Subject: Walking exoskeleton for our first partner clinics

Hello,

We are a young company working with neurological rehabilitation clinics. We need a powered lower limb exoskeleton that takes adults with weak or paralysed legs through gait training: standing up from a chair, walking and sitting down again. The patient uses crutches, and a therapist walks behind. The first units must reach patients soon, and we expect to change details after hearing from them. After that we plan on 60 units a year.

Patients are 160 to 190 cm tall, weigh up to 100 kg and measure 340 to 390 mm across the hips. They keep their own shoes on, EU 38 to 45. One unit serves several patients a day, so refitting should take about ten minutes, with leg length and hip width set without tools.

The hips need 95 degrees of flexion and 15 of extension, the knees 100 degrees of flexion, at up to 120 degrees a second. The machine must be able to do all the work of standing up. Toes must not drag in swing.

The whole unit should weigh no more than 25 kg and run for 4 hours on a charge; plan on a mean draw of 70 W. With a patient in it, at its widest setting, it must pass an 800 mm clear doorway.

The therapist steadies the patient with up to 300 N on each hand, and needs an emergency stop there. After a stop or a loss of power the patient must stay held in that pose, and staff must be able to free the joints by hand. Clinics will also hang patient and machine together from an overhead hoist.

It carries our tablet, 214 x 127 x 9 mm, with its charging port in the middle of the lower long edge. Use is indoors and dry. We will seek approval to IEC 80601-2-78.

Regards,
Head of Product

**Design reasoning**

**What standing up asks of the joints**

Rising from a chair sets the drives. Patient and machine together may come to 129 kg. At seat-off I take the ground force to pass 0.24 m behind the knee, so each knee needs 129 x 9.81 / 2 x 0.24 = 152 N·m. The hip lifts only the trunk and the back unit, about 77 kg at a similar lever: 77 x 9.81 / 2 x 0.25 = 94 N·m. The knee governs, and the same motor, brake and gears serve all four joints.

Body proportions give the settings. A thigh is about 0.245 of body height, so 392 to 466 mm; I allow 370 to 490. Knee to floor is about 0.285 of height plus 34 mm for both soles, so 490 to 576 mm; I allow 420 to 590. Both move in steps of 5 mm.

**Where to put the motors**

The obvious layout puts motor and reducer on the joint's axis. My stack of reducer, motor, brake and encoder is 102 mm long. Outside the knee, at the widest setting with the legs tilted 3 degrees out, it would bring the machine to about 850 mm, too wide for the doorway. So the motors lie along the thigh and turn the joints through bevel gears. Each drive is then 64 mm thick over its cheeks.

That makes length the scarce dimension. Hip and knee drives stand end to end, each reaching 184.5 mm from its axis with its end cap. At the shortest thigh, 370 - 2 x 184.5 leaves 1 mm between them.

A frameless 50 x 14 mm motor gives 0.42 N·m lasting and 1.15 N·m peak. A bought two-stage planetary reducer of 49 to 1 and bevel gears of 11 and 39 teeth make 174 to 1. At 85 percent efficiency that is 62 N·m rated and 170 N·m peak, against the 152 needed. At peak the reducer's output carries about 48 of its permitted 50 N·m, so a stronger motor alone would gain little. At 4,350 rpm the joint turns at 150 degrees a second.

At peak the teeth carry 170 / 0.042 = 4.0 kN at their mean radius. The pinion therefore runs in two preloaded taper roller bearings; I estimate 7 kN on the front one, against a static rating of 14.6 kN. The joint runs in two angular contact bearings, one in each cheek. The cheeks are hollowed in steps, and the floor is left thickest, 8.5 mm under the cover, in the neck that ties the joint bearing to the pinion housing. One shim sets the backlash, another the bearing preload.

A spring-applied brake of 1 N·m on each motor shaft holds 174 N·m at the joint without current, hips included, so a stop freezes hips and knees. A red knob on the drive frees it with a quarter turn; the patient must be held or hoisted first. The emergency stop sits on the right handle, and its two contacts each hold on one of two switches in series, so if one switch fails, the other still cuts the motors and drops the brakes.

**Ankles without motors**

Driven ankles would put two more drives where mass is hardest to swing. Toe lift needs little: foot, shoe and sole, say 2.7 kg centred 60 mm ahead of the ankle, ask 1.6 N·m. A 19.4 N/mm spring, pressed 9 mm at a 30 mm arm, gives 5.2 N·m with the foot level. An M10 thrust screw limits dorsiflexion. With 1,000 N on the ball of the foot, 108 mm ahead of the pin, and the rest on the crutches, it sees 108 / 0.025 = 4.3 kN and is rated 15 kN.

**A frame that changes size**

The motors fill the middle of the thigh, so a central telescopic tube has no room. Two 28 x 6 mm rails run outside the drives instead, let into the cheeks. With their adjusting slots and engraved ticks they see about 120 MPa at 170 N·m, a quarter of the 500 or so at which 7075 yields. The ticks are sharp notches, though, and the rails' fatigue life with them has to be worked out before release. The shank has room for a telescope: a 26 x 14 mm bar in a channel, with 46 mm still engaged at full length. Teeth on both locks sit in the engraved ticks of the scales, so the length does not depend on friction. Cam levers close them.

For hip width, two separately set slides would let the patient sit off centre. One M12 screw with left and right threads moves both together, 3.5 mm per turn, so the full 140 mm takes 40 turns of a folding crank. Levers then clamp the slides. At the widest setting 47 mm of each slide remains in the crossbeam.

The handles are 22 x 3 mm 6061 tube. A 300 N pull at the top of the grip gives about 58 MPa in bending and torsion at the socket's mouth. The lifting loops pass through closed eyes in the handle sockets, 40.5 mm from the ribs. With everything on one loop, 1,265 N, the lower M5 screw is pulled with 1,265 x 40.5 / 44 = 1.2 kN.

**Making sixty, and changing them**

Even the cheeks, eight to a unit, come to only 480 a year in four versions. Moulds and dies would also freeze shapes that the first clinics will want changed. Carbon shells would save mass, but need moulds too. So the load-bearing frame is milled, mostly from 7075. The cheeks' hollow, bearing seat and pin holes are cut in one set-up, and inside corners get cutter radii. Bevel gears are 16MnCr5, milled and case-hardened. Covers and plates are laser-cut sheet, bent where needed. Cuffs, cases, gear cases and lids are sintered PA12, which allows hinge knuckles and cable tunnels without extra tooling. Motors, reducers, brakes, encoders, packs and buckles are bought.

One cable per leg carries power and bus. It hangs in a 230 mm loop under the hip arm, of which full flexion takes about 210. A coiled cable crosses the thigh's gap and stows in the end caps at the shortest setting.

Each motor is built aside, then stacked on its pinion housing and closed between the cheeks. The pelvis and back come next, then hip drives, rails and knee drives, shanks and feet, and the harness last. For service, a drive's cover comes off with seven screws and exposes the driver board; at the knee the thigh cuff's bracket hides one of them and comes off first. Pads come off for washing.

**Check against the brief**

- Patients of 160 to 190 cm: leg lengths met by the proportions above. Hips of 340 to 390 mm: met; the drives stand 320 to 460 apart, less 3 mm for the pivot caps.
- Joint travel: met, with hips 108 and 21 degrees, knees 112.
- Speed: 150 degrees a second at 24 V, about 131 on a nearly empty pack at 21 V; to be tested under load.
- Standing up: met on paper, 170 against 152 N·m; to be tested with patients.
- Toe lift: met with the foot level, 5.2 against 1.6 N·m, or 1.7 with the thicker sole; clearance in swing to be tested.
- Mass: missed. My tally is 7.7 + 2 x (7.2 + 2.0 + 1.2) + 0.8 = 29.3 kg. Thicker soles, see below, add 0.4 kg. Can your clinics accept 29.7 kg, or shall we develop smaller hip drives, which would save only part of the 4.7 kg too many?
- Four hours: missed with a sensible reserve. Two packs hold 2 x 25.55 x 5.7 = 291 Wh, or 4.2 h at 70 W if fully drained; with 85 percent used, 3.5 h. Both packs need 3.5 Ah cells: 2 x 25.55 x 7.0 x 0.85 / 70 = 4.3 h; their peak current has to be checked, and the run time as they age.
- Doorway: met by the machine, about 680 mm over the levers at the widest setting and outward tilt; with crutches to be tested.
- Own shoes: missed. The single sole suits about EU 39 to 41, up to 98 mm wide at the heel and 112 at the ball. Other sizes need further sole plates. These must cover EU 38 to 45 and change over within the ten minutes; how has to be worked out.
- Tool-free length and width: met. Ten-minute refit: to be tested, since tilt, eversion, cuff inset and back height need a hexagon key.
- Therapist's pull: met, 58 MPa in the handle against about 240 at which 6061-T6 yields. Stop at hand and manual release: met. Held pose: met on paper for hips and knees at rest, 174 against 152 N·m at the knee; a stop in mid-movement is to be tested. The ankles stay free, so there only crutches and therapist keep the patient from tipping: is that enough for your clinics, or must the ankles lock too? Hoisting: to be proof-loaded.
- Tablet: met; two hooks leave the port free.
- IEC 80601-2-78: to be tested. The gears are cased, but a finger still fits between a swinging link and its stop. A flexible cover, too firm for a finger to push in, must close each drive's slot over the whole travel, and be tested for wear. Room for its folds at the stops has yet to be found.

Other weak spots remain. I estimate 220 MPa in the 6 mm sole plate at each heel-off with 1,000 N, close to what 7075 bears in fatigue, so it goes on a test rig first. It must also be 8 mm thick: 220 x (6 / 8)² = 124 MPa, for about 0.4 kg more a pair. Full inward tilt needs a hip width of at least 380 mm, more with long legs, or the feet meet. The tilt must stop sooner, so that nobody trips; the angle has to be worked out. Lengths must be set with the machine seated: the ball detents press with only 4 to 9 N, while the ankle and foot alone weigh 12 N. Stronger ones must keep the foot from dropping: with the thicker sole and about 4 N of shank bar, 18 N hang on them.

The model that follows has none of these changes yet. It must not go to patients without the slot covers, thicker soles, tilt limit and stronger detents.

design.py (build123d, millimetres) builds the pieces and their assembly, and ends with product, the parts list, where each made piece names the folder of its shop programs. Part 1 of 5:

FILE: design.py
"""Powered lower limb gait exoskeleton: four hip and knee drives, sprung ankles, settings for wearers of 160 to 190 cm."""

import functools
import math
from collections import namedtuple

from build123d import *


# ---- Settings and stance
HIP_WIDTH, HIP_WIDTHS = 360, (320, 460)
THIGH, THIGHS = 395, (370, 490)
SHANK, SHANKS = 445, (420, 590)  # knee to floor
LENGTH_STEP = 5
ANKLE_HEIGHT = 95
TILT, TILTS = 2, (-3, 4)  # adduction
EVERSION, EVERSIONS = TILT, (0, 5)
HIP_RANGE, KNEE_RANGE, ANKLE_RANGE = (-21, 108), (-2, 112), (-25, 15)  # flexion and dorsiflexion count plus
THIGH_CUFF_SET, THIGH_CUFF_TRAVEL = 40, 50
SHANK_CUFF_SET, SHANK_CUFF_TRAVEL = 30, 40
CUFF_INSET, CUFF_INSET_TRAVEL = 15, 30
THIGH_INSET_TRAVEL = 22  # inward, for thick thighs
BACKREST_TRAVEL = 60
LEAN, SEATED_HIP = 8, 65
REAR_THIGH, REAR_KNEE, FRONT_KNEE = -16, -1, 11

# ---- Drive: x is the joint's axis, y points forward, the motor lies toward -z
DISC_R, DRIVE_HALF, SLOT_HALF, DRIVE_END = 60, 32, 11, -182
RIM, CHEEK_EDGE, CHEEK_HEEL = 2.5, 14, -28.5
NECK_FLOOR, HUB_FLOOR, CHEEK_FLOOR, CROWN_FLOOR, HUB_ROOM, NECK_ANGLE, NECK_END = 22.5, 24.5, 26.5, 29, 34, 57, -77.5  # the steps of a cheek's hollow
LINK_HALF, LINK_WIDE, HUB_R = 10, 40, 31.5
LINK_RELIEF, HUB_POCKET, HUB_POCKET_DEPTH = 5.5, (12.5, 22), 16
BEARING_BORE, BEARING_D, BEARING_W, BEARING_X, BEARING_BOSS = 17, 35, 10, 20, 42  # 7003
BEARING_SEAT, MOTOR_BEARING_SEAT = BEARING_D - 0.02, 15.99  # in aluminium: N7 for the 7003 and 30202, M7 for the 688
JOINT_SHIM = 1  # one on each side of the link, picked in steps of 0.1
DOWEL_SEAT, DOWEL_SLIP = 3.98, 4.04  # in the piece that keeps a 4 m6 dowel, and in the one that comes off it
CAP_D, CAP_T = 24, 3.5
COVER_T, COVER_TOP, COVER_FRONT, COVER_REAR, COVER_R = 1, -48, 23, -51, 18
COVER_SCREWS = [(18.5, z) for z in (-67, -125, -173)]
REAR_SCREW_X, REAR_SCREW_Z, GAUGE_HOLE = {"hip": -10.5, "knee": 10.5}, -166, (18, -11)
VENTS, VENT_LENGTH = [(5, -160), (0, -128), (-5, -96)], 24
STOP_R, STOP_PIN, STOP_SEAT, STOP_PAD = 55, 6, 6.04, 8
RAIL_Y, RAIL_W, RAIL_T, RAIL_SEAT, RAIL_TOP, RAIL_END = 42, 28, 6, 29, -127, -363
CLAMP_Z, TIE_LUG_Z, LUG_W = (-168, -138), -75, 13
SPINE_DOWELS = [(52.5, CLAMP_Z[1]), (52.5, TIE_LUG_Z)]
SPINE_RIB, SPINE_SCREW_SEAT = 8, 19  # the rib is square, counting the wall that it stands on
DETENT_OFFSET, DETENT_Z = 9, -175
END_CAP_T, END_CAP_SCREWS, COIL_R = 2.5, [(-5.5, 52), (5.5, 52)], 20
READER_R, READER_T, READER_ANGLES, SERVICE_Z = 28.5, 11, (22, 147, 163), -26.5
MODULE, PINION_TEETH, WHEEL_TEETH, FACE_WIDTH, SHIFT, BACKLASH = 2.5, 11, 39, 14, 0.35, 0.2
WHEEL_FACE, WHEEL_WEB, WHEEL_BACK, WHEEL_BOLT_R = 15, 19, 21.5, 26.5
GEAR_CASE_R, GEAR_CASE_WALL, GEAR_CASE_FACE, HOOD_R, HUB_SEAL_R, HUB_SEAL_W, GEAR_CASE_SCREWS = 50.8, 1, 6.3, 18.5, 32.7, 4, [(0, -23), (0, 23)]
REDUCER_RATIO, DRIVE_HEX, REDUCER_RECESS = 49, 11, 3
JOURNAL, TAPER_W, CUP_W, CUP_GAP, TAPER_TOP, MESH_SHIM = 15, 11.75, 10, 1.5, -50.5, 0.3  # the pinion's 30202 pair: 7 kN at peak torque, 14.6 kN static rating
LOCKNUT_D, LOCKNUT_W, LOCKNUT_PITCH, PINION_END = 25, 5, 1, -91  # KM 2
HOUSING_TOP, REDUCER_TOP, MOTOR_TOP, STATOR_TOP, SHIELD_TOP, BRAKE_TOP, ENCODER_TOP = -51, -78, -118, -125.5, -146, -151, -171
MOTOR_R, STATOR_D, STACK, ROTOR_BORE, PILOT_D, TIE_PITCH, BRAKE_BOLT_R = 28, 50, 14, 26, 30, (37, 47), 22
BRAKE_D, RELEASE_Z, RELEASE_D, RELEASE_END, RELEASE_FLAT, RELEASE_TURN, KNOB_STEM, KNOB_SEAT = 52, -155, 6, 55, 8, 90, 10, 58
HOUSING_SCREWS, HOUSING_DOWELS = [(-17, -56.5), (17, -56.5)], [(-16, -72.5), (16, -72.5)]
SINK_Y, SINK_T, SINK_SCREWS = -29, 3, [(-6, -57), (6, -57), (0, -148.5)]
DRIVER_PLUGS = {"bus in": (0, 52), "bus out": (0, -52), "motor": (20.5, -23), "halls": (15, -40.5), "brake": (-18.5, -33.6), "motor encoder": (-15, -40.5), "joint encoder": (-15, 40.5)}
PHASE_HOLES = [(DRIVER_PLUGS["motor"][0], DRIVER_PLUGS["motor"][1] + 13 * k) for k in range(3)]
DRIVER_SIZE, DRIVER_Z, DRIVER_HOLES, BOARD_T, BOARD_GAP = (48, 104), -116, (40, 96), 1.6, 3
BUS_D, BUS_HEIGHT, BUS_PLUG = 6, BOARD_T + 3.7, 7  # a mated Micro-Fit 3.0 plug stands 7 out of its socket
LID_SCREWS, LID_TAB, GLAND_AT, GLAND_TILT = [(-18, -57), (18, -57)], 3.5, (-45, -41), 35
GLAND_D, GLAND_PITCH, GLAND_LENGTH, GLAND_WALL, GLAND_NUT, GLAND_NUT_T = 12, 1.5, 22, 4.8, 15, 2.8  # M12 x 1.5, EN 62444
GROMMET_D, GROMMET_START, GROMMET_LENGTH = 9, 9, 10
HIP_LOOP, BUS_BEND = 230, 20  # free cable between clip and gland; full flexion takes 210

# ---- Pelvis: the crossbeam's frame has y toward the hips
ARM_LENGTH, ARM_SLOPE = 185, 36
SLIDE, SLIDE_R, SLIDE_LENGTH, SLIDE_BORE, SLIDE_HOLLOW, ELBOW_R = 36, 6, 184, 26, 170, 42
BEAM_HALF, BEAM_WALL, BEAM_PAD, BEAM_BOLT_Y, BEAM_CLAMP_X = 125, 5, 31, 24.5, 113
BEAM_POCKET, BEAM_POCKET_HALF, BEAM_POCKET_DEPTH = (8, 104), 7, 2.5  # grease pockets under and over the slides
BEAM_FLOOR = -SLIDE / 2 - 0.1  # the greased slides run free until the levers draw the cap down
BLOCK_W, BLOCK_H, BLOCK_START, BLOCK_END, TONGUE, CLIP_Y = 56, 47, 26, 122, 30, 62
BLOCK_SCREWS = {up: [(x, y) for x in (-8, 8) for y in rows] for up, rows in ((-1, (33, 48)), (1, (33,)))}
ARM_BORE, ARM_BORE_Z, ARM_HOLLOW = 25, 5, 53
TILT_Y, TILT_Z, TILT_BOLT_X, TILT_FLANGE = -70, 46, 17.5, 10
WIDTH_SCREW, WIDTH_PITCH, WIDTH_SCREW_HALF, NUT_LENGTH, CRANK_HEX, CRANK_BAR = 12, 1.75, 92, 14, 6, 120
CRANK_D, CRANK_T, CRANK_X, STEM_D, STEM_LENGTH, STEM_GROOVE_X, CRANK_THROW = 64, 12, 29.5, 14, 102, -8, 22
CRANK_GRIP_D, CRANK_GRIP_LENGTH, CRANK_PIVOT_Z, WAVE_WASHER = 10, 36, 9, 0.5

# ---- Back: from the middle between the hips, upright
RIB_X, RIB_T, RIB_FRONT, RIB_REAR, PLATE_T = 77, 10, -174, -216, 3
CASE_HALF, CASE_WALL, LOWER_CASE, UPPER_CASE = 95, 2.5, (-60, 34), (152, 331)
CASE_SCREWS = [(-213.5, -50), (-208, 14), (-208, 168), (-182, 240), (-184, 301)]
PLATE_SCREWS_Z, BACKREST_SCREWS_Z = (-50, 20, 163, 312), (262, 288)
PANEL_W, PANEL_T, PANEL_R, PANEL_CROWN, PANEL_Z = 206, 2, 1500, (-237, 75), (-80, 270)
TABLET, TABLET_FOOT, TABLET_TILT, HOLDER_T, HOLDER_SCREWS = (214, 127, 9), (-244, 264), 14, 2, [(-45, -188), (45, -188)]
PACK, PACK_Z, PACK_SCREWS = (130, 38, 67), (191.5, 261), [(x, z) for x in (-68.3, 68.3) for z in (176, 276)]
PACK_BOARD = (80, 4.5, 40)  # the protection board on a pack's back
LEAD_Y, SEAL_T, ROOF_HALF, ROOF_REAR, ROOF_TOP = -183, 2, 71, -206, 48  # the lower case's roof is raised between the ribs, over the leg plugs and their wires
ROOF_LEADS = {"left handle": (-52, 3), "tablet": (-40, 3), "left leg": (-19, 6), "lower pack": (2, 4), "upper pack": (24, 4), "right leg": (46, 6), "right handle": (60, 6)}  # x and diameter
MAIN_SIZE, MAIN_HOLES, MAIN_AT, COMPUTER_HOLES, COMPUTER_AT = (106, 80), (98, 72), (16, -13), (23, 58), (-55, -13)
MAIN_PLUGS = {"left leg": (-35, 40), "right leg": (30, 40), "lower pack": (-14, 34), "upper pack": (6, 34), "charger": (44, 24), "power button": (47, -6), "light bar": (47, -20),
              "charger pilot": (39, -34), "right handle": (28, -34), "left handle": (-36, -34), "tablet": (-26, -34), "computer": (-47, -14)}
SOCKET_AT, POWER_AT, LIGHT_AT = (-197, -38), (-197, -9), (-180, -8)
HANDLE_D, HANDLE_ROOT, HANDLE_REACH, HANDLE_R, HANDLE_BEND, GRIP, HEAD_SEAT = 22, (-218, 116), 65, 50, 82, 110, 20  # the bend is as tight as the tube bears
HANDLE_BLOCK, HANDLE_BOLTS, HEAD_TILT = 20, 19, 15
EYE_WINDOW, EYE_END, EYE_R, EYE_BRIDGE = 41, 66, 14, (15, 20)  # the bridge lies in front of the lifting loop
BACKREST_Z, BACKREST_HALF, BACKREST_FRONT, CORSET_SCREWS = (170, 304), 58, -108, [(x, z) for x in (-28, 28) for z in (190, 268)]
CORSET_WINDOW = ((-36, 36), (204, 254), 8)
CORSET_Z, CORSET_T, CORSET_HALF, CORSET_FRONT, CORSET_R, BELT_Z, WEBBING, LINING_T = (72, 285), 1.5, 156, 102, 62, (110, 195), 1.5, 5
SHOULDER_X, SHOULDER_Z, SEAT_SLOPE, SEAT_DEPTH, LOOP_X, CASE_STRAP_Z = 73, 385, 35, 195, RIB_X + RIB_T / 2 + HANDLE_BLOCK + EYE_WINDOW / 2, 221
BELT_W, LAP, BAR_R, SHOULDER_BUCKLE_Z, CORSET_PLATE_T = 25, 38, 1.6, 305, 2
PLUG_BAR, SOCKET_BAR, ANCHOR_BAR, PRONG_LENGTH, PRONG_Y, PRONG_PINCH = 9.7, -29.4, -10, 21, 12.8, 5  # along the bought buckles
BELT_REACH, TAB_REACH = 70, 35  # how far its strap lets an opened socket go

# ---- Shank: from the knee, x outward
CHANNEL_W, CHANNEL_X, CHANNEL_Z = 44, (-17.5, 3), (-63, -280)
BAR_W, BAR_T, BAR_X, BAR_LENGTH = 26, 14, -11, 261
KNEE_SCREWS = [(y, z) for y in (-17.5, 17.5) for z in (-70, -83, -96)]
KEY_HALF, KEY_HIGH, KEY_END = 10, 4, -101  # the knee link's key in the channel
CHANNEL_POCKETS, CHANNEL_POCKET_HALF, CHANNEL_POCKET_DEPTH = [(-138, -108), (-234, -158)], 9, 4  # under the bar
SHANK_CLAMP_Z, SHANK_DETENT, STUD_SLOT = (-246, -264), (6.2, -274), 6.2
NOTCH, TOOTH_LENGTH, LOCK_GAP, LOCK_LIFT, NIP = 0.8, 3.2, 0.1, 1.4, 0.3
THIGH_LOCK_T, THIGH_LOCK_HALF, THIGH_CLAMP_T, SHANK_CLAMP_T, DOG_HALF, DOG_HIGH = 11, 8.5, 4, 9, 4, 4.5
SLEEVE_D, SLEEVE_HEAD, SLEEVE_LENGTH = 8, 11.8, 13
BRACKET_H, BRACKET_T, BRACKET_R, BRACKET_FLUTE = 34, 10, 14, 1.5
SHANK_BRACKET_Z, SHANK_BRACKET_REAR, THIGH_BRACKET_REAR, GUIDE_PIN_Y = -148, -86, -95, -17.5
CUFF_H, CUFF_T, PAD_T, STRAP_T, STRAP_W, STRAP_Z, STRAP_ANGLE = 100, 5, 5, 2, 38, 30, 49
CUFF_SPINE, CUFF_SPINE_ANGLE, CUFF_BOSS, BOSS_NUT_D, BOSS_NUT_HEAD, BOSS_NUT_LENGTH = 6, 22, (44, 32), 8, 18, 20
EYELET_D, EYELET_RIM, EYELET_END, STRAP_NUT_RIM, HEM_R, HEM_GAP = 8, 16, 14, 14, 2, 0.1
HINGE_ANGLE, WING_END, WING_OPEN, KNUCKLE_R, KNUCKLES = 30, 60, 35, 4, 5  # opened, the wings take a thigh of 180 and a calf of 170 across
WING_PIN, WING_PIN_LENGTH = 3, 40
THIGH_CUFF_R, THIGH_CUFF_AT = 70, (-112, 3, 134)
SHANK_CUFF_R, SHANK_CUFF_AT = 66, (-98, 8, -172)
LADDER_W, LADDER_PITCH, LADDER_TOOTH, RATCHET_HALF, RATCHET_FLOOR, PAWL_PIVOT, PAWL_TIP, PAWL_LIFT = 20, 3, 1.2, 18, 1.5, (-12, 8.3), 6, 12
CAM_LIFT, CAM_THROW, CAM_WASHER, CAM_WIDE, CAM_PIN, LEVER_LENGTH, LEVER_OPEN = 9, 1.5, 3, 14, 10, 68, 90

# ---- Ankle and foot: from the ankle, x outward
FORK_HALF, FORK_ROOF, FORK_TOP, STIRRUP_T, STIRRUP_NECK, ANKLE_BOSS_D, ANKLE_BOSS_HALF = 13, 12, 43, 14, 28, 26, 16
ANKLE_PIN, BUSH_D, BUSH_FLANGE, BUSH_LENGTH, FORK_SLOT = 12, 14, 20, 9, STIRRUP_T + 2.1  # the bushes' flanges are the stirrup's thrust washers
SPRING_ARM, SPRING_SEAT, SPRING_BORE, TAPPET, TAPPET_BORE, TAPPET_ROOF, NOSE_Z, NOSE_R = 30, 70, 17, 8, 19, 18, -10, 5
SPRING_D, SPRING_WIRE, SPRING_COILS, SPRING_FREE = 16, 2.8, 14, 76  # 19 N/mm: 5.2 N m with the foot level, 13 N m at the plantar stop
STOP_ARM, SHOULDER, ANVIL_T, BALL_FLAT, STOP_SCREW_LENGTH = 25, 2.5, 2, 2.7, 25
ANKLE_PIN_SEAT, EVERSION_PIN_SEAT = 11.97, 5.98  # press fits for m6 pins
EVERSION_Z, EVERSION_LOCK_Z, EAR = -68, -47, (18, 25)
SOLE_X, SOLE_W, SOLE_Y, SOLE_T, TREAD_T, TOE_Y, TOE_RISE, TOE_R = -78, 116, (-88, 208), 6, 3, 134, 12, 60
SOLE_TAB, SOLE_BLEND, SOLE_RECESS = 42, 20, 1  # the bracket's tab blends into the sole's edge; the screws' heads lie 1 deep
SOLE_TOP = TREAD_T + SOLE_T - ANKLE_HEIGHT
STRAP_HALF, TOE_HALF, LUG_T, HEEL_STRAP_T, HEEL_SCREW_PITCH = 58, 65, 9, 3, 9  # a shoe may be 98 wide at the heel and 112 at the ball
INSTEP_SCREW, TOE_SCREW = (35, -62), (108, -72)
BRACKET_SCREWS = [(x, y) for x in (-24.5, 3) for y in (-30, 30)]
LUG_SCREWS, TOE_LUG_SCREWS = (-20, 20), (-9, 9)

# ---- Threads
PITCH = {2.5: 0.45, 3: 0.5, 4: 0.7, 5: 0.8, 6: 1, 8: 1.25, 10: 1.5}
CLEAR = {2.5: 2.9, 3: 3.4, 4: 4.5, 5: 5.5, 6: 6.6, 8: 9}
X, Y, Z = Vector(1, 0, 0), Vector(0, 1, 0), Vector(0, 0, 1)
CUT, KEEP = Mode.SUBTRACT, Mode.INTERSECT
SIDES = {1: "right", -1: "left"}


def sin(degrees):
    return math.sin(math.radians(degrees))


def cos(degrees):
    return math.cos(math.radians(degrees))


def tan(degrees):
    return math.tan(math.radians(degrees))


def swung(radius, angle):
    """(y, z) of a place on a drive, turned from +z toward the rear."""
    return -radius * sin(angle), radius * cos(angle)


def corners(width, height):
    return [(a * width / 2, b * height / 2) for a in (-1, 1) for b in (-1, 1)]


def across(x, places):
    return [(x, y, z) for y, z in places]


def facing(point, way):
    return Plane(Vector(point), z_dir=way).location


BEAM = Rot(-ARM_SLOPE, 0, 0) * Pos(0, -ARM_LENGTH, 0)  # the crossbeam in the back's frame


# ================================================================ Features
def block(x, y, z, mode=Mode.ADD):
    with Locations((sum(x) / 2, sum(y) / 2, sum(z) / 2)):
        Box(abs(x[1] - x[0]), abs(y[1] - y[0]), abs(z[1] - z[0]), mode=mode)


def bore(points, way, d, depth, mode=CUT):
    """Round holes, or with Mode.ADD bosses, from the points along way."""
    with Locations(*[facing(p, way) for p in points]):
        Cylinder(d / 2, depth, align=(Align.CENTER, Align.CENTER, Align.MIN), mode=mode)


def outline(*points):
    """A polygon; a third number rounds its corner."""
    with BuildSketch(mode=Mode.PRIVATE) as sketch:
        flat = [p[:2] for p in points]
        turn = sum(a[0] * b[1] - a[1] * b[0] for a, b in zip(flat, flat[1:] + flat[:1]))
        Polygon(*(flat if turn > 0 else flat[::-1]), align=None)
        for p in points:
            if len(p) > 2:
                fillet(sketch.vertices().sort_by_distance((*p[:2], 0))[0], p[2])
    return sketch.sketch


def symmetric(*half):
    """An outline from its right half."""
    return outline(*half, *[(-p[0], *p[1:]) for p in half[::-1]])


def patch(u, v, r=0):
    return outline(*[(a, b, r) if r else (a, b) for a, b in ((u[0], v[0]), (u[1], v[0]), (u[1], v[1]), (u[0], v[1]))])


def slot(a, b, width):
    with BuildSketch(mode=Mode.PRIVATE) as sketch:
        SlotCenterPoint(((a[0] + b[0]) / 2, (a[1] + b[1]) / 2), b, width)
    return sketch.sketch


def eased(sketch, outer=0, inner=0):
    """The sketch with its sharp outer and inner corners rounded."""
    face = sketch.faces().sort_by(SortBy.AREA)[-1]
    for corner in [Vector(v) for v in face.vertices()]:
        near = [e.position_at(abs(end - 0.05 / e.length)) for e in face.edges() for end in (0, 1) if (e @ end - corner).length < 1e-4]
        middle = (near[0] + near[1]) / 2
        radius = (middle - corner).length > 0.004 and (outer if face.is_inside(middle) else inner)
        if radius:
            face = face.fillet_2d(radius, [face.vertices().sort_by_distance(corner)[0]])
    return face


def prism(sketch, way, span, mode=Mode.ADD):
    """Extrudes a sketch of (y, z) along X, of (x, z) along Y, or of (x, y) along Z."""
    plane = Plane.YZ if way == X else Plane.XZ if way == Y else Plane.XY
    extrude(Pos(way * span[0]) * (plane * sketch), span[1] - span[0], dir=way, mode=mode)


def turned(*profile, mode=Mode.ADD):
    """Revolves a profile of (radius, z) about Z."""
    revolve((Plane.XZ * outline(*profile)).faces(), Axis.Z, mode=mode)


def ring(inside, outside, z0, z1, edge=0):
    r, R = inside / 2, outside / 2
    turned((r, z0), *([(R - edge, z0), (R, z0 + edge), (R, z1 - edge), (R - edge, z1)] if edge else [(R, z0), (R, z1)]), (r, z1))


def formed_holes(points, way, *profile):
    with BuildPart(mode=Mode.PRIVATE) as tool:
        turned(*profile)
    with Locations(*[facing(p, way) for p in points]):
        add(tool.part, mode=CUT)


def tapped(points, way, size, depth):
    """Blind threads; the drill goes three pitches further."""
    core, end = (size - PITCH[size]) / 2, depth + 3 * PITCH[size]
    formed_holes(points, way, (0, 0), (size / 2, 0), (size / 2, depth), (core, depth), (core, end), (0, end + core * tan(31)))


def reamed(points, way, d, depth):
    """Blind pin holes over the point of their drill."""
    formed_holes(points, way, (0, 0), (d / 2, 0), (d / 2, depth + 0.6), (0, depth + 0.6 + d / 2 * tan(31)))


def lead_in(points, way, d, size=0.4):
    formed_holes(points, way, (0, 0), (d / 2 + size, 0), (d / 2, size), (0, size))


def sunk(points, way, size, depth, recess=0):
    """Clearance holes, countersunk for ISO 10642."""
    head, hole = 1.12 * size + recess, CLEAR[size] / 2
    formed_holes(points, way, (0, 0), (head, 0), (hole, head - hole), (hole, depth), (0, depth))


def hexagon(flats, span, mode=Mode.ADD):
    with BuildSketch(mode=Mode.PRIVATE) as sketch:
        RegularPolygon(flats / 2, 6, major_radius=False)
    prism(sketch.sketch, Z, span, mode)


def notches(places, length, depth):
    """V grooves of 90 degrees. Each runs from its place along x, under a face that looks toward z."""
    with BuildPart(mode=Mode.PRIVATE) as tool:
        prism(outline((-depth, 0), (0, -depth), (depth, 0)), X, (-1, length))
        with Locations((length, 0, -depth / 2)):
            Cone(0, depth, depth)
    with Locations(*places):
        add(tool.part, mode=CUT)


def ticks(x, edges, first, count):
    """A length scale on both edges of the face at x; every second tick is longer. The lock's teeth sit in these ticks."""
    for odd, length in enumerate((TOOTH_LENGTH + 1.3, TOOTH_LENGTH + 0.3)):
        notches([Plane((x, side * edges, first + k * LENGTH_STEP), -side * Y, X * x).location for k in range(odd, count, 2) for side in SIDES], length, NOTCH)


def lock_teeth(x, edges, heights):
    """Teeth toward -x, for the ticks in the face at x."""
    root, crest = NOTCH + LOCK_GAP, 0.2
    for z in heights:
        for side in SIDES:
            prism(outline((x + LOCK_GAP, z - root), (x + crest - NOTCH, z - crest), (x + crest - NOTCH, z + crest), (x + LOCK_GAP, z + root)), Y, sorted((side * edges, side * (edges - TOOTH_LENGTH))))


# Bent strip. Its underside starts at start in the plane, toward heading; the thickness lies to the left.
# run lists straights (a length) and bends (angle to the left, inner radius); span is the width along the plane's normal.
Fold = namedtuple("Fold", "plane start heading run thickness span")


def course(fold, lift=0):
    """Start, middle and end of each straight and bend, lift above the underside."""
    at, heading, legs = Vector(*fold.start), fold.heading, []
    left = lambda angle: Vector(-sin(angle), cos(angle))
    for leg in fold.run:
        if isinstance(leg, tuple):
            radius = leg[1] + fold.thickness if leg[0] > 0 else -leg[1]
            centre = at + left(heading) * radius
            legs.append([centre - left(heading + leg[0] * k) * (radius - lift) for k in (0, 0.5, 1)])
            heading += leg[0]
        else:
            legs.append([at + left(heading) * lift + left(heading - 90) * leg * k for k in (0, 0.5, 1)])
        at = legs[-1][2] - left(heading) * lift
    return legs


def folded(fold):
    under, over = course(fold), course(fold, fold.thickness)
    with BuildSketch(mode=Mode.PRIVATE) as section:
        with BuildLine():
            for leg, points in zip(fold.run * 2, under + over):
                ThreePointArc(*points) if isinstance(leg, tuple) else Line(points[0], points[2])
            Line(under[0][0], over[0][0])
            Line(under[-1][2], over[-1][2])
        make_face()
    extrude(fold.plane.offset(fold.span[0]) * section.sketch, fold.span[1] - fold.span[0], dir=fold.plane.z_dir)


# ================================================================ The list of pieces
MAKERS, PIECES = {}, {}
AL6061, AL7075, AL5052 = "aluminium 6061-T6", "aluminium 7075-T6", "aluminium 5052-H32"
STAINLESS, GEAR_STEEL, SHAFT_STEEL = "stainless steel 303", "case-hardening steel 16MnCr5", "alloy steel 42CrMo4"
SATIN, BRONZED, BLACK = "#c2b6a6 anodised aluminium", "#85736d anodised aluminium", "#232326 anodised aluminium"
CLOTH, PLASTIC = "#1d1d22 fabric", "black plastic"


def piece(name, **entry):
    def listed(function):
        MAKERS[name], PIECES[name] = functools.cache(function), entry
        return MAKERS[name]

    return listed


def made(name, material, finish, **more):
    return piece(name, folder=name.lower().replace(" ", "_").replace("-", "_"), material=material, finish=finish, **more)


def bought(name, sold_as, material, finish, grams, **more):
    return piece(name, bought=sold_as, material=material, finish=finish, grams=grams, **more)


def thread(male, d, start, end, pitch=None):
    return {"male": male, "d": d, "pitch": pitch or PITCH[d], "from": list(start), "to": list(end)}


def mirrored(shape):
    with BuildPart() as other:
        add(shape.mirror(Plane.YZ))
    return other.part


# ================================================================ Hip and knee drives
ARM_ANGLE = 90 - ARM_SLOPE
SWEEP = {"hip": (ARM_ANGLE - HIP_RANGE[1], ARM_ANGLE - HIP_RANGE[0]), "knee": KNEE_RANGE}  # of the link in its drive
STOP_LEAD = math.degrees(math.asin((LINK_WIDE + STOP_PAD) / 2 / STOP_R))  # the link meets the buffer at the end of its range, and the pin 1 degree on
STOP_ANGLES = {joint: (low - STOP_LEAD, high + STOP_LEAD) for joint, (low, high) in SWEEP.items()}
WHEEL_BOLTS = [swung(WHEEL_BOLT_R, a) for a in range(30, 360, 60)]
WHEEL_DOWELS = [swung(WHEEL_BOLT_R, 0)]
BRAKE_BOLTS = [swung(BRAKE_BOLT_R, a) for a in (20, 140, 260)]
ENCODER_BOLTS = [(-16, 0), (16, 0)]
TIES = corners(*TIE_PITCH)
CONE_LENGTH = MODULE / 2 * math.hypot(PINION_TEETH, WHEEL_TEETH)
CUP_SEATS = {1: TAPER_TOP - TAPER_W, -1: TAPER_TOP - TAPER_W - CUP_GAP}
LOCKNUT_SEAT, PINION_SHOULDER = CUP_SEATS[-1] - TAPER_W, TAPER_TOP + MESH_SHIM
HEX_TOP = REDUCER_TOP - REDUCER_RECESS
BUS_Y = SINK_Y - SINK_T - BOARD_GAP - BUS_HEIGHT
GLAND_SEAT = Pos(0, *GLAND_AT) * Rot(GLAND_TILT, 0, 0)
LEAD_HOLE, LEAD_WAY = Vector(-12, SINK_Y - SINK_T - 3.5, HOUSING_TOP - 1), Vector(0, -0.8, -0.6)
TUNNEL_LENGTH = math.sqrt(BUS_Y**2 - COIL_R**2)
TUNNEL = facing((0, BUS_Y, DRIVE_END + 3.3), (COIL_R, TUNNEL_LENGTH, 0))  # z runs from the bus plug to the coil, as its tangent


def drive_room(joint):
    """The hollow of a drive, between its rim, lugs and stop bosses."""
    inner = DISC_R - RIM
    with BuildSketch(mode=Mode.PRIVATE) as room:
        Circle(inner)
        add(patch((CHEEK_HEEL - 7, inner), (DRIVE_END - 20, 0)))
        add(patch((RAIL_Y - LUG_W / 2, DISC_R + 10), (DRIVE_END - 30, CLAMP_Z[0] + LUG_W / 2), LUG_W / 2), mode=CUT)
        for z in (CLAMP_Z[1], TIE_LUG_Z):
            add(slot((RAIL_Y, z), (DISC_R + 10, z), LUG_W), mode=CUT)
        with Locations(*[swung(inner, angle) for angle in {*STOP_ANGLES[joint], STOP_ANGLES["knee"][1]}]):
            Circle(6.5, mode=CUT)
    return eased(room.sketch, outer=3.5)


def neck():
    """Where a cheek is left thickest: it carries the wheel's thrust from the bearing to the pinion housing."""
    return outline((0, 0), (*swung(GEAR_CASE_R + 3, 180 + NECK_ANGLE), 3), (RAIL_Y, NECK_END), (-DISC_R, NECK_END), swung(DISC_R + 10, 180 - NECK_ANGLE))


def cheek_hollow(joint):
    """Four steps, deeper the less they carry."""
    prism(drive_room(joint), X, (SLOT_HALF, NECK_FLOOR), CUT)
    for floor, hub in ((HUB_FLOOR, Mode.ADD), (CHEEK_FLOOR, CUT)):
        with BuildSketch(mode=Mode.PRIVATE) as step:
            add(drive_room(joint))
            add(neck(), mode=CUT)
            Circle(HUB_ROOM, mode=hub)
        for face in step.faces():
            prism(eased(face, outer=3.5), X, (NECK_FLOOR, floor), CUT)
    with BuildSketch(mode=Mode.PRIVATE) as crown:
        Circle(GEAR_CASE_R - GEAR_CASE_WALL - 0.3)
        Circle(HUB_ROOM + 0.5, mode=CUT)
        add(outline((0, 0), *[swung(HUB_ROOM + 10, angle) for angle in (READER_ANGLES[0] - 12, -40, -90)]))
        Circle(BEARING_BOSS / 2 + 0.5, mode=CUT)
        add(outline((0, 0), *[swung(2 * DISC_R, angle) for angle in (175 - NECK_ANGLE, 180, 275)]), mode=CUT)
    prism(eased(crown.sketch, outer=3.5), X, (NECK_FLOOR, CROWN_FLOOR), CUT)
    if joint == "hip":  # where the knee has its rail
        prism(patch((COVER_FRONT + 2, DISC_R - RIM - 1), (RAIL_TOP + 4, TIE_LUG_Z - LUG_W / 2 - 1), 3.5), X, (CHEEK_FLOOR, CROWN_FLOOR), CUT)


@functools.cache
def cheek(joint):
    """The side plate on a drive's +x side. Its inside is"""
    skin = DRIVE_HALF - COVER_T
    with BuildPart() as plate:
        with BuildSketch(mode=Mode.PRIVATE) as shape:
            Circle(DISC_R)
            add(patch((-DISC_R, 0), (-DISC_R, COVER_TOP + 0.3)), mode=CUT)
            add(outline((DISC_R, 0), (CHEEK_HEEL, 0), (CHEEK_HEEL, NECK_END, 3), (CHEEK_EDGE, NECK_END), (CHEEK_EDGE, DRIVE_END), (DISC_R, DRIVE_END)))
        prism(eased(shape.sketch, inner=3.5), X, (SLOT_HALF, DRIVE_HALF))
        cheek_hollow(joint)
        bore([(BEARING_X, 0, 0)], X, BEARING_BOSS, HUB_FLOOR - BEARING_X, Mode.ADD)
        bore([(BEARING_X, 0, 0)], X, BEARING_SEAT, BEARING_W)
        lead_in([(BEARING_X, 0, 0)], X, BEARING_SEAT)
        bore([(BEARING_X, 0, 0)], X, CAP_D + 1, DRIVE_HALF)
        prism(patch((-DISC_R - 10, COVER_FRONT + 0.3), (DRIVE_END - 10, COVER_TOP + 0.3), 3.3), X, (skin, DRIVE_HALF), CUT)  # the cover lies flush
        groove_end = RAIL_TOP + 0.2 if joint == "hip" else -RAIL_END - THIGHS[0] + 2
        prism(patch((RAIL_Y - RAIL_W / 2 - 0.05, RAIL_Y + RAIL_W / 2 + 0.05), (DRIVE_END - 10, groove_end), 5.2), X, (RAIL_SEAT, DRIVE_HALF), CUT)
        with BuildSketch(mode=Mode.PRIVATE) as field:
            Circle(DISC_R - 8)
            add(patch((-2, DISC_R), (15, DISC_R)), mode=KEEP)
        prism(eased(field.sketch, outer=5.2), X, (DRIVE_HALF - 1, DRIVE_HALF), CUT)
        bore(across(skin, COVER_SCREWS), -X, 3, skin - NECK_FLOOR)
        sunk(across(skin, HOUSING_SCREWS), -X, 5, skin - NECK_FLOOR)
        reamed(across(DRIVE_HALF, [GAUGE_HOLE]), -X, 2.5, 2)  # for the gauge that zeroes the joint
        sunk(across(DRIVE_HALF, [swung(READER_R, a) for a in READER_ANGLES[: 3 if joint == "hip" else 2]]), -X, 3, DRIVE_HALF - HUB_FLOOR)
        stops = [swung(STOP_R, a) for a in STOP_ANGLES[joint]]
        for places, d, depth in ((across(SLOT_HALF, stops), STOP_SEAT, 9.5), (across(SLOT_HALF, SPINE_DOWELS), DOWEL_SLIP, 4.5), (across(NECK_FLOOR, HOUSING_DOWELS), DOWEL_SEAT, 5)):
            reamed(places, X, d, depth)
            lead_in(places, X, d)
        bore([(SLOT_HALF, RAIL_Y, z) for z in CLAMP_Z], X, CLEAR[6], DRIVE_HALF)
        if joint == "knee":
            bore([(SLOT_HALF, RAIL_Y, TIE_LUG_Z)], X, CLEAR[5], DRIVE_HALF)
            bore([(SPINE_SCREW_SEAT, RAIL_Y, TIE_LUG_Z)], X, 10, DRIVE_HALF)  # DIN 974, under the rail
            tapped([(RAIL_SEAT, RAIL_Y + DETENT_OFFSET, DETENT_Z)], -X, 4, 10.5)
            bore([(CHEEK_FLOOR, 0, SERVICE_Z)], X, 10, 6)  # reaches the wheel's screws, and takes the grease gun
            bore([(HUB_FLOOR, 0, SERVICE_Z)], X, 10.8, CHEEK_FLOOR - HUB_FLOOR)
    return plate.part


@made("Hip cheek A", AL7075, SATIN)
def make_hip_cheek_a():
    return cheek("hip")


@made("Hip cheek B", AL7075, SATIN)
def make_hip_cheek_b():
    return mirrored(cheek("hip"))


@made("Knee cheek A", AL7075, SATIN)
def make_knee_cheek_a():
    return cheek("knee")


@made("Knee cheek B", AL7075, SATIN)
def make_knee_cheek_b():
    return mirrored(cheek("knee"))


def spine(joint):
    """Closes the front of the slot and holds the cheeks apart. A rib on the inside stiffens its free end."""
    with BuildPart() as bar:
        with BuildSketch(mode=Mode.PRIVATE) as front:
            if joint == "knee":
                Circle(DISC_R)
                add(outline((0, 0), (2 * DISC_R, 0), swung(2 * DISC_R, STOP_ANGLES[joint][0] - 10)), mode=KEEP)
            add(patch((0, DISC_R), (DRIVE_END, 0 if joint == "knee" else -3)))
        with BuildSketch(mode=Mode.PRIVATE) as shape:
            add(front.sketch)
            add(drive_room(joint), mode=CUT)
        prism(shape.sketch, X, (-SLOT_HALF, SLOT_HALF))
        crest, root = DISC_R - SPINE_RIB, TIE_LUG_Z + LUG_W / 2
        with BuildSketch(mode=Mode.PRIVATE) as rib:
            add(outline((RAIL_Y, TIE_LUG_Z), (DISC_R, TIE_LUG_Z), (DISC_R, DISC_R), (0, DISC_R), (0, 0), (crest, 0), (crest, root, 6.5), (RAIL_Y, root)))
            Circle(crest, mode=CUT)
            add(front.sketch, mode=KEEP)
        prism(rib.sketch, X, (-SPINE_RIB / 2, SPINE_RIB / 2))
        bore(across(-SLOT_HALF, SPINE_DOWELS), X, DOWEL_SEAT, 2 * SLOT_HALF)
        lead_in(across(SLOT_HALF, SPINE_DOWELS), -X, DOWEL_SEAT)
        bore([(-SLOT_HALF, RAIL_Y, z) for z in CLAMP_Z], X, 6 if joint == "hip" else CLEAR[6], 2 * SLOT_HALF)
        if joint == "knee":
            bore([(-SLOT_HALF, RAIL_Y, TIE_LUG_Z)], X, 5, 2 * SLOT_HALF)
        tapped([(x, y, DRIVE_END) for x, y in END_CAP_SCREWS], Z, 3, 7)
        bore([(0, DISC_R, RELEASE_Z)], -Y, KNOB_STEM + 0.5, 2 * RIM)
    return bar.part


@made("Hip spine", AL6061, SATIN)
def make_hip_spine():
    return spine("hip")


@made("Knee spine", AL6061, SATIN)
def make_knee_spine():
    return spine("knee")


COVER_LEG = COVER_FRONT - COVER_REAR - COVER_T - COVER_R
DRIVE_COVER = Fold(Plane.XY, (-DRIVE_HALF, COVER_FRONT), -90, [COVER_LEG, (90, COVER_R), 2 * (DRIVE_HALF - COVER_T - COVER_R), (90, COVER_R), COVER_LEG], COVER_T, (DRIVE_END, COVER_TOP))


def drive_cover(joint):
    with BuildPart(mode=Mode.PRIVATE) as cover:
        folded(DRIVE_COVER)
        fillet(cover.edges().filter_by(Axis.X).group_by(Axis.Y)[-1].group_by(Axis.Z)[-1], 3)
        bore(across(-DRIVE_HALF, COVER_SCREWS), X, 3.6, 2 * DRIVE_HALF)
        bore([(REAR_SCREW_X[joint], COVER_REAR, REAR_SCREW_Z)], Y, 3.6, COVER_T)
    return cover.part


@made("Hip cover", AL5052, BRONZED)
def make_hip_cover():
    return drive_cover("hip")


@made("Knee cover", AL5052, BRONZED)
def make_knee_cover():
    with BuildPart() as cover:
        add(drive_cover("knee"))
        for x, z in VENTS:
            prism(slot((x, z), (x, z + VENT_LENGTH), 3), Y, (COVER_REAR, COVER_REAR + COVER_T), CUT)
    return cover.part


def under_cover(play, front):
    """The room inside a cover, as far forward as front."""
    half, rear = DRIVE_HALF - COVER_T - play, COVER_REAR + COVER_T + play
    return symmetric((half, rear, COVER_R - play), (half, front))


@made("End cap", "PA12", PLASTIC)
def make_end_cap():
    """Shuts a drive toward the gap in the thigh. The coiled cable leaves by a tunnel, whose shoulder takes its pull"""
    waist, outside, wall = RAIL_SEAT - 0.5, DRIVE_END - END_CAP_T, COVER_REAR + COVER_T
    along = lambda length: [(TUNNEL * Pos(0, 0, length)).position]
    way = Plane(TUNNEL).z_dir
    with BuildPart() as cap:
        prism(under_cover(0.2, CHEEK_EDGE - 2), Z, (DRIVE_END, DRIVE_END + 4))
        prism(under_cover(2.2, CHEEK_EDGE), Z, (DRIVE_END, DRIVE_END + 4), CUT)
        for x in REAR_SCREW_X.values():  # the plug's latch lies between these tabs
            prism(outline((x - 5, DRIVE_END), (x + 5, DRIVE_END), (x + 5, REAR_SCREW_Z + 5, 4), (x - 5, REAR_SCREW_Z + 5, 4)), Y, (wall, wall + 4))
            bore([(x, wall, REAR_SCREW_Z)], Y, 4, 4)
        prism(under_cover(0, CHEEK_EDGE), Z, (DRIVE_END, 0), KEEP)
        prism(symmetric((DRIVE_HALF, COVER_REAR, COVER_R + COVER_T), (DRIVE_HALF, COVER_FRONT), (waist, COVER_FRONT), (waist, DISC_R, 2)), Z, (outside, DRIVE_END))
        ring(2 * COIL_R - 13.4, 2 * COIL_R + 12.4, DRIVE_END, DRIVE_END + 6.8)
        bore(along(GROMMET_START), way, GROMMET_D + 2.4, TUNNEL_LENGTH + 1.5 - GROMMET_START, Mode.ADD)
        turned((COIL_R - 5.2, outside), (COIL_R + 4.7, outside), (COIL_R + 4.7, DRIVE_END + 5.3), (COIL_R - 5.2, DRIVE_END + 5.3), mode=CUT)  # takes the coiled cable at the shortest thigh
        bore(along(GROMMET_START), way, GROMMET_D + 2.4, GROMMET_LENGTH + 2, Mode.ADD)
        bore(along(GROMMET_START), way, BUS_D + 0.6, TUNNEL_LENGTH - GROMMET_START)
        bore(along(GROMMET_START + GROMMET_LENGTH), -way, GROMMET_D, 2 * GROMMET_LENGTH + 1)
        sunk([(x, y, outside) for x, y in END_CAP_SCREWS], Z, 3, END_CAP_T)
    return cap.part


def board_lid():
    """Shuts the driver board's room toward the joint; two tabs hold it to the heat sink"""
    front, back = CHEEK_HEEL - 0.4, SINK_Y - SINK_T
    with BuildPart(mode=Mode.PRIVATE) as lid:
        prism(under_cover(0.2, front), Z, (HOUSING_TOP, COVER_TOP))
        chamfer(lid.edges().group_by(Axis.Y)[-1].sort_by(Axis.Z)[-1], 2.1)
        for x, z in LID_SCREWS:
            prism(outline((x - 4, HOUSING_TOP), (x + 4, HOUSING_TOP), (x + 4, z - 4, 3), (x - 4, z - 4, 3)), Y, (back - LID_TAB, back))
            bore([(x, back, z)], -Y, CLEAR[3], LID_TAB)
        bore([LEAD_HOLE], -LEAD_WAY, 2.2, 10)  # the joint encoder's lead, sealed in with silicone
    return lid.part


@made("Knee board lid", "PA12", PLASTIC)
def make_knee_board_lid():
    return board_lid()


@made("Hip board lid", "PA12", PLASTIC)
def make_hip_board_lid():
    """Its boss stands in the slot and takes the cable gland, whose nut lies in a pocket"""
    down = -Plane(GLAND_SEAT).z_dir
    with BuildSketch(mode=Mode.PRIVATE) as nut:
        RegularPolygon((GLAND_NUT + 0.3) / 2, 6, major_radius=False)
    with BuildPart(mode=Mode.PRIVATE) as pocket:
        extrude(GLAND_SEAT * Pos(0, 0, -GLAND_WALL) * nut.sketch, 20, dir=down)
        block((-SLOT_HALF, SLOT_HALF), (SINK_Y - 1.2, 0), (-2 * DISC_R, 0), CUT)
    with BuildPart() as lid:
        bore([GLAND_SEAT.position], down, 2 * SLOT_HALF - 2, 24, Mode.ADD)
        block((-SLOT_HALF, SLOT_HALF), (-DISC_R, SINK_Y), (COVER_TOP - 2, 0), KEEP)
        block((-SLOT_HALF, SLOT_HALF), (-DISC_R, COVER_REAR + COVER_T + 0.2), (HOUSING_TOP, COVER_TOP + 0.3), CUT)
        add(board_lid())
        bore([GLAND_SEAT.position], down, GLAND_D + 0.3, GLAND_WALL)
        add(pocket.part, mode=CUT)
    return lid.part


def cone_angle(teeth):
    return math.degrees(math.asin(MODULE * teeth / 2 / CONE_LENGTH))


def on_cone(teeth, length, height):
    """(radius, z) at a length along the pitch cone, whose apex is the origin; height counts at the teeth's large end."""
    angle, rise = cone_angle(teeth), height * length / CONE_LENGTH
    return length * sin(angle) + rise * cos(angle), rise * sin(angle) - length * cos(angle)


def gap_flank(teeth, shift, count=24):
    """A tooth gap at its large end: the root's height over the pitch cone, and (height, half width) up the flank, a 20 degree involute on the back cone."""
    virtual = teeth / cos(cone_angle(teeth))
    pitch = MODULE * virtual / 2
    base, root, tip = pitch * cos(20), pitch - MODULE * (1.2 - shift), pitch + MODULE * (1.15 + shift)
    involute = lambda r: math.tan(math.acos(base / r)) - math.acos(base / r)
    half = lambda r: (math.pi / 2 - 2 * shift * tan(20) + BACKLASH / 2 / MODULE) / virtual + involute(r) - involute(pitch)
    low = max(base + 0.05, root)
    flank = [(r * math.cos(half(r)) - pitch, r * math.sin(half(r))) for r in (low + (tip - low) * k / count for k in range(count + 1))]
    return root - pitch, [p for p in flank if p[0] > root - pitch + 0.8 * flank[0][1]]


def cut_teeth(teeth, shift):
    """Gaps with a full round root."""
    (root, flank), angle, sections = gap_flank(teeth, shift), cone_angle(teeth), []
    for length in (CONE_LENGTH - FACE_WIDTH - 1.5, CONE_LENGTH + 4):
        with BuildSketch(Plane(Vector(sin(angle), 0, -cos(angle)) * length, (cos(angle), 0, sin(angle)), (-sin(angle), 0, cos(angle))), mode=Mode.PRIVATE) as section:
            with BuildLine():
                sides = [[(h * length / CONE_LENGTH, side * w * length / CONE_LENGTH) for h, w in flank] for side in SIDES]
                for points in sides:
                    Spline(*points)
                ThreePointArc(sides[0][0], (root * length / CONE_LENGTH, 0), sides[1][0])
                Polyline(sides[0][-1], (sides[0][-1][0] + 1.5, 0), sides[1][-1])
            make_face()
        sections.append(section.sketch.face())
    gap = loft(sections, ruled=True, mode=Mode.PRIVATE)
    with PolarLocations(0, teeth):
        add(gap, mode=CUT)


def wheel_blank():
    small, large = (on_cone(WHEEL_TEETH, length, MODULE * (1 - SHIFT)) for length in (CONE_LENGTH - FACE_WIDTH, CONE_LENGTH))
    r = BEARING_BORE / 2
    with BuildPart() as blank:
        turned((r, -WHEEL_FACE), (small[0] - 1.4, -WHEEL_FACE), small, large, (large[0], 1 - WHEEL_BACK), (large[0] - 1, -WHEEL_BACK), (41, -WHEEL_BACK), (33, -WHEEL_WEB), (r, -WHEEL_WEB))
    return blank.part


@made("Bevel wheel", GEAR_STEEL, "blackened steel")
def make_bevel_wheel():
    with BuildPart() as wheel:
        add(wheel_blank())
        bore([(z, y, 0) for y, z in WHEEL_BOLTS], -Z, CLEAR[5], WHEEL_BACK)
        bore([(z, y, 0) for y, z in WHEEL_DOWELS], -Z, 4.2, WHEEL_BACK)
        bore([(*swung(sum(HUB_POCKET) / 2, a), 0) for a in range(0, 360, 60)], -Z, 8, WHEEL_BACK)  # lighten the web
        cut_teeth(WHEEL_TEETH, -SHIFT)
    return wheel.part


def pinion_blank():
    small, large = (on_cone(PINION_TEETH, length, MODULE * (1 + SHIFT)) for length in (CONE_LENGTH - FACE_WIDTH, CONE_LENGTH))
    r, stub = JOURNAL / 2, DRIVE_HEX / 2 + 0.75
    with BuildPart() as blank:
        turned((0, small[1]), small, large, (large[0], HOUSING_TOP + 1.5), (10.5, HOUSING_TOP + 1.5), (10.5, PINION_SHOULDER), (r, PINION_SHOULDER), (r, HEX_TOP + 0.7), (r - 0.7, HEX_TOP),
               (stub, HEX_TOP), (stub, PINION_END + 0.6), (stub - 0.6, PINION_END), (0, PINION_END))
    return blank.part


@made("Bevel pinion", GEAR_STEEL, "blackened steel", threads=[thread(True, JOURNAL, (0, 0, LOCKNUT_SEAT + 1), (0, 0, HEX_TOP), LOCKNUT_PITCH)])
def make_bevel_pinion():
    with BuildPart() as pinion:
        add(pinion_blank())
        with BuildSketch(mode=Mode.PRIVATE) as flats:
            Circle(JOURNAL)
            RegularPolygon(DRIVE_HEX / 2, 6, major_radius=False, mode=CUT)
        prism(flats.sketch, Z, (PINION_END, HEX_TOP), CUT)
        cut_teeth(PINION_TEETH, SHIFT)
    return pinion.part

@made("Pinion housing", AL7075, "aluminium")
def make_pinion_housing():
    with BuildPart() as housing:
        half = TIE_PITCH[1] / 2 + 4
        prism(patch((-NECK_FLOOR, NECK_FLOOR), (-half, half), 1), Z, (REDUCER_TOP, HOUSING_TOP))
        prism(patch((-NECK_FLOOR, NECK_FLOOR), (SINK_Y, 0), 1), Z, (HOUSING_TOP - 14, HOUSING_TOP))  # pad for the heat sink
        prism(patch((-NECK_FLOOR, NECK_FLOOR), (0, RAIL_Y - LUG_W / 2 - 0.3), 1), Z, (REDUCER_TOP, TIE_LUG_Z + 1))  # this lip parts the slot from the motor's room
        for side, face in zip(SIDES, (HOUSING_TOP, REDUCER_TOP)):
            bore([(0, 0, face)], -side * Z, BEARING_SEAT, abs(face - CUP_SEATS[side]))
            lead_in([(0, 0, face)], -side * Z, BEARING_SEAT)
        bore([(0, 0, CUP_SEATS[-1])], Z, BEARING_D - 5, CUP_GAP)
        tapped([(x, y, REDUCER_TOP) for x, y in TIES], Z, 4, 9.5)
        tapped([(x, y, HOUSING_TOP) for x, y in GEAR_CASE_SCREWS], -Z, 3, 6)
        for side in SIDES:
            tapped(across(side * NECK_FLOOR, HOUSING_SCREWS), -side * X, 5, 8.8)
            reamed(across(side * NECK_FLOOR, HOUSING_DOWELS), -side * X, DOWEL_SLIP, 5.5)
            lead_in(across(side * NECK_FLOOR, HOUSING_DOWELS), -side * X, DOWEL_SLIP)
        tapped([(x, SINK_Y, z) for x, z in SINK_SCREWS[:2]], Y, 3, 6)
    return housing.part


@made("Gear case", "PA12", PLASTIC)
def make_gear_case():
    """Keeps the grease on the bevel pair, and grit and fingers off it: a drum over the wheel at -x and a hood over the pinion, bedded on cheek and housing in liquid gasket"""
    inside, collar, face, bed = GEAR_CASE_R - GEAR_CASE_WALL, HUB_SEAL_R + GEAR_CASE_WALL, GEAR_CASE_FACE, 0.1
    roof, eaves = -HUB_R - 0.8, HOUSING_TOP + 4
    drum = lambda *profile, mode=Mode.ADD: revolve(outline(*[(-x, r) for r, x in profile]).faces(), Axis.X, mode=mode)
    with BuildPart() as case:
        drum((0, face), (collar + 2, face), (GEAR_CASE_R, face + 3.8), (GEAR_CASE_R, CHEEK_FLOOR - bed), (0, CHEEK_FLOOR - bed))
        turned((0, roof), (HOOD_R - 4.2, roof), (HOOD_R + 1.2, eaves), (HOOD_R + 1.2, HOUSING_TOP), (0, HOUSING_TOP))
        prism(slot(*GEAR_CASE_SCREWS, 8), Z, (HOUSING_TOP, HOUSING_TOP + 3))
        drum((0, face), (HUB_SEAL_R, face), (HUB_SEAL_R, face + HUB_SEAL_W), (collar, face + HUB_SEAL_W), (collar, face + 1.3), (collar + 2, face + 1.3), (inside, face + 4.9), (inside, CHEEK_FLOOR), (0, CHEEK_FLOOR), mode=CUT)
        turned((0, roof - 1.4), (HOOD_R - 5.1, roof - 1.4), (HOOD_R, eaves - 0.3), (HOOD_R, HOUSING_TOP), (0, HOUSING_TOP), mode=CUT)
        prism(Pos(0, 0.3) * neck(), X, (-CHEEK_FLOOR, bed - NECK_FLOOR), CUT)
        bore([(x, y, HOUSING_TOP) for x, y in GEAR_CASE_SCREWS], Z, CLEAR[3], 3)
    return case.part


@made("Release knob", "PA12", "red plastic")
def make_release_knob():
    """On the drive's front, turned with the fingers: along the thigh the brake is on, across it the joint is free"""
    top = DISC_R + 8
    with BuildPart() as knob:
        ring(0, KNOB_STEM, RELEASE_END - RELEASE_FLAT + 1, top, 0.5)
        ring(0, 2 * KNOB_STEM, DISC_R + 0.4, DISC_R + 2)
        prism(patch((-9, 9), (-2, 2), 1.5), Z, (DISC_R + 2, top))
        d_hole(RELEASE_D + 0.2, (0, RELEASE_END))
        bore([(0, 0, top)], -Z, CLEAR[3], top)
        bore([(0, 0, top)], -Z, 6, top - KNOB_SEAT)
    return knob.part


def motor_flange():
    """Round, with four ears for the tie screws."""
    with BuildSketch(mode=Mode.PRIVATE) as shape:
        Circle(MOTOR_R)
        RectangleRounded(TIE_PITCH[0] + 8, TIE_PITCH[1] + 8, 4)
    return eased(shape.sketch, inner=9)


@made("Motor housing", AL6061, BLACK)
def make_motor_housing():
    with BuildPart() as housing:
        prism(motor_flange(), Z, (SHIELD_TOP, MOTOR_TOP))
        bore([(0, 0, MOTOR_TOP)], Z, PILOT_D - 0.04, 2, Mode.ADD)
        r = STATOR_D / 2
        turned((0, SHIELD_TOP), (r + 0.4, SHIELD_TOP), (r, SHIELD_TOP + 0.4), (r, STATOR_TOP), (r - 1, STATOR_TOP), (r - 1, MOTOR_TOP - 2.5), (11, MOTOR_TOP - 2.5), (11, MOTOR_TOP - 5), (6.5, MOTOR_TOP - 5), (6.5, 0), (0, 0), mode=CUT)
        bore([(0, 0, MOTOR_TOP)], -Z, MOTOR_BEARING_SEAT, 5)
        lead_in([(0, 0, MOTOR_TOP - 5)], -Z, MOTOR_BEARING_SEAT)
        bore([(x, y, MOTOR_TOP) for x, y in TIES], -Z, CLEAR[4], MOTOR_TOP - SHIELD_TOP)
        block((0, MOTOR_R), (-4, 4), (SHIELD_TOP, SHIELD_TOP + 6), CUT)  # way out for the leads
    return housing.part


@made("Motor shield", AL6061, BLACK)
def make_motor_shield():
    with BuildPart() as shield:
        with BuildSketch(mode=Mode.PRIVATE) as shape:
            add(motor_flange())
            add(outline((-4, SINK_Y), (4, SINK_Y), (20, SINK_Y + 4), (-20, SINK_Y + 4)))  # pad for the heat sink
        prism(eased(shape.sketch, inner=6), Z, (BRAKE_TOP, SHIELD_TOP))
        bore([(0, 0, SHIELD_TOP)], Z, STATOR_D - 0.04, 1.5, Mode.ADD)
        bore([(0, 0, SHIELD_TOP + 1.5)], -Z, MOTOR_BEARING_SEAT, 5)
        lead_in([(0, 0, SHIELD_TOP + 1.5)], -Z, MOTOR_BEARING_SEAT)
        bore([(0, 0, SHIELD_TOP)], -Z, 13, 5)
        bore([(x, y, BRAKE_TOP) for x, y in TIES], Z, CLEAR[4], 5)
        bore([(x, y, BRAKE_TOP) for x, y in BRAKE_BOLTS], Z, 3, 7)
        tapped([(x, SINK_Y, z) for x, z in SINK_SCREWS[2:]], Y, 3, 6)
    return shield.part


def rotor_shaft_blank():
    seat, front, rear, end = ROTOR_BORE / 2 - 0.02, MOTOR_TOP - 5, SHIELD_TOP + 1.7, ENCODER_TOP - 7
    with BuildPart() as blank:
        turned((0, MOTOR_TOP + 12), (2.6, MOTOR_TOP + 12), (3, MOTOR_TOP + 11.6), (3, MOTOR_TOP + 2), (3.6, MOTOR_TOP + 2), (4, MOTOR_TOP + 1.6), (4, front), (5.2, front), (5.2, STATOR_TOP), (seat - 0.5, STATOR_TOP), (seat, STATOR_TOP - 0.5),
               (seat, STATOR_TOP - STACK - 2), (14, STATOR_TOP - STACK - 2), (14, STATOR_TOP - STACK - 3), (5.2, STATOR_TOP - STACK - 3), (5.2, rear), (4, rear), (4, end + 0.4), (3.6, end), (0, end))
    return blank.part


@made("Rotor shaft", STAINLESS, "stainless steel")
def make_rotor_shaft():
    with BuildPart() as shaft:
        add(rotor_shaft_blank())
        block((2.5, 5), (-5, 5), (MOTOR_TOP + 4, MOTOR_TOP + 12), CUT)  # flats drive the sun, the brake and the encoder
        block((3.5, 5), (-5, 5), (DRIVE_END, BRAKE_TOP - 1), CUT)
        bore([(*swung(8.7, angle), STATOR_TOP) for angle in range(0, 360, 45)], -Z, 5.5, STACK + 3)  # lighten the drum
    return shaft.part


@made("Joint shaft", SHAFT_STEEL, "blackened steel")
def make_joint_shaft():
    half = BEARING_X + BEARING_W - 0.3
    with BuildPart() as shaft:
        ring(0, BEARING_BORE, -half, half, 0.6)
        for side in SIDES:
            tapped([(0, 0, side * half)], -side * Z, 5, 10)
    return shaft.part


@made("Pivot cap", STAINLESS, "stainless steel")
def make_pivot_cap():
    with BuildPart() as cap:
        turned((0, 0), (CAP_D / 2, 0), (CAP_D / 2, CAP_T - 0.8), (CAP_D / 2 - 0.8, CAP_T), (0, CAP_T))
        sunk([(0, 0, CAP_T)], -Z, 5, CAP_T)
    return cap.part


def link_hub(up):
    """Adds the seat of the bevel wheel to the -x side of a link that points up (1) or down (-1)."""
    bore([(-LINK_RELIEF, 0, 0)], -X, 2 * GEAR_CASE_R + 2, LINK_HALF - LINK_RELIEF)  # clears the gear case
    bore([(0, 0, 0)], -X, 2 * HUB_R, WHEEL_FACE, Mode.ADD)
    for r, mode in zip(HUB_POCKET[::-1], (CUT, Mode.ADD)):
        bore([(-WHEEL_FACE, 0, 0)], X, 2 * r, HUB_POCKET_DEPTH, mode)
    bore([(-WHEEL_FACE, 0, 0)], X, BEARING_BORE + 0.03, 2 * WHEEL_FACE)
    tapped(across(-WHEEL_FACE, WHEEL_BOLTS), X, 5, 13.5)
    reamed([(-WHEEL_FACE, 0, up * WHEEL_BOLT_R)], X, DOWEL_SEAT, 6.5)


@made("Heat sink plate", AL5052, "aluminium")
def make_heat_sink_plate():
    with BuildPart() as plate:
        prism(patch((-DRIVER_SIZE[0] / 2 - 1, DRIVER_SIZE[0] / 2 + 1), (DRIVER_Z - DRIVER_SIZE[1] / 2 - 1, HOUSING_TOP), 3), Y, (SINK_Y - SINK_T, SINK_Y))
        sunk([(x, SINK_Y - SINK_T, z) for x, z in SINK_SCREWS], Y, 3, SINK_T)
        bore([(x, SINK_Y, DRIVER_Z + z) for x, z in corners(*DRIVER_HOLES)], -Y, 3, SINK_T)
        bore([(x, SINK_Y, z) for x, z in LID_SCREWS], -Y, 3, SINK_T)
    return plate.part


def bare_board(size, holes, sockets=(), wires=(), hole=3.2):
    with BuildPart() as board:
        with BuildSketch():
            RectangleRounded(*size, 2)
            with Locations(*corners(*holes)):
                Circle(hole / 2, mode=CUT)
        extrude(amount=BOARD_T)
        for x, y in sockets:  # pegs of the Micro-Fit 3.0 bus sockets
            bore([(x + side * 2.36, y - math.copysign(4.6, y), 0) for side in SIDES], Z, 3, BOARD_T)
        for x, y in wires:
            bore([(x, y, 0)], Z, 1.75, BOARD_T)
    return board.part


@made("Driver board", "FR4", "green")
def make_driver_board():
    return bare_board(DRIVER_SIZE, DRIVER_HOLES, [DRIVER_PLUGS["bus in"], DRIVER_PLUGS["bus out"]], PHASE_HOLES)


REDUCER = f"planetary reducer 56 mm, two stages, {REDUCER_RATIO} to 1, 25 N m, 50 N m peak"
MOTOR = "frameless torque motor 50 x 14, bore 26, 0.42 N m, Hall sensors, 24 V winding"
BRAKE = "slim spring-applied brake 1 N m, 24 V 6 W, bore 8, 52 x 20, with latching quarter-turn hand release"
MOTOR_ENCODER = "incremental kit encoder 26 mm, bore 8, 4096 steps, 5 V"
JOINT_ENCODER = "magnetic encoder ring and arc reader 46, bore 17, absolute 18 bit, 5 V"


def d_hole(d, span):
    """A bore with a flat 0.5 deep."""
    with BuildSketch(mode=Mode.PRIVATE) as shape:
        Circle(d / 2)
        add(patch((d / 2 - 0.5, d), (-d, d)), mode=CUT)
    prism(shape.sketch, Z, span, CUT)
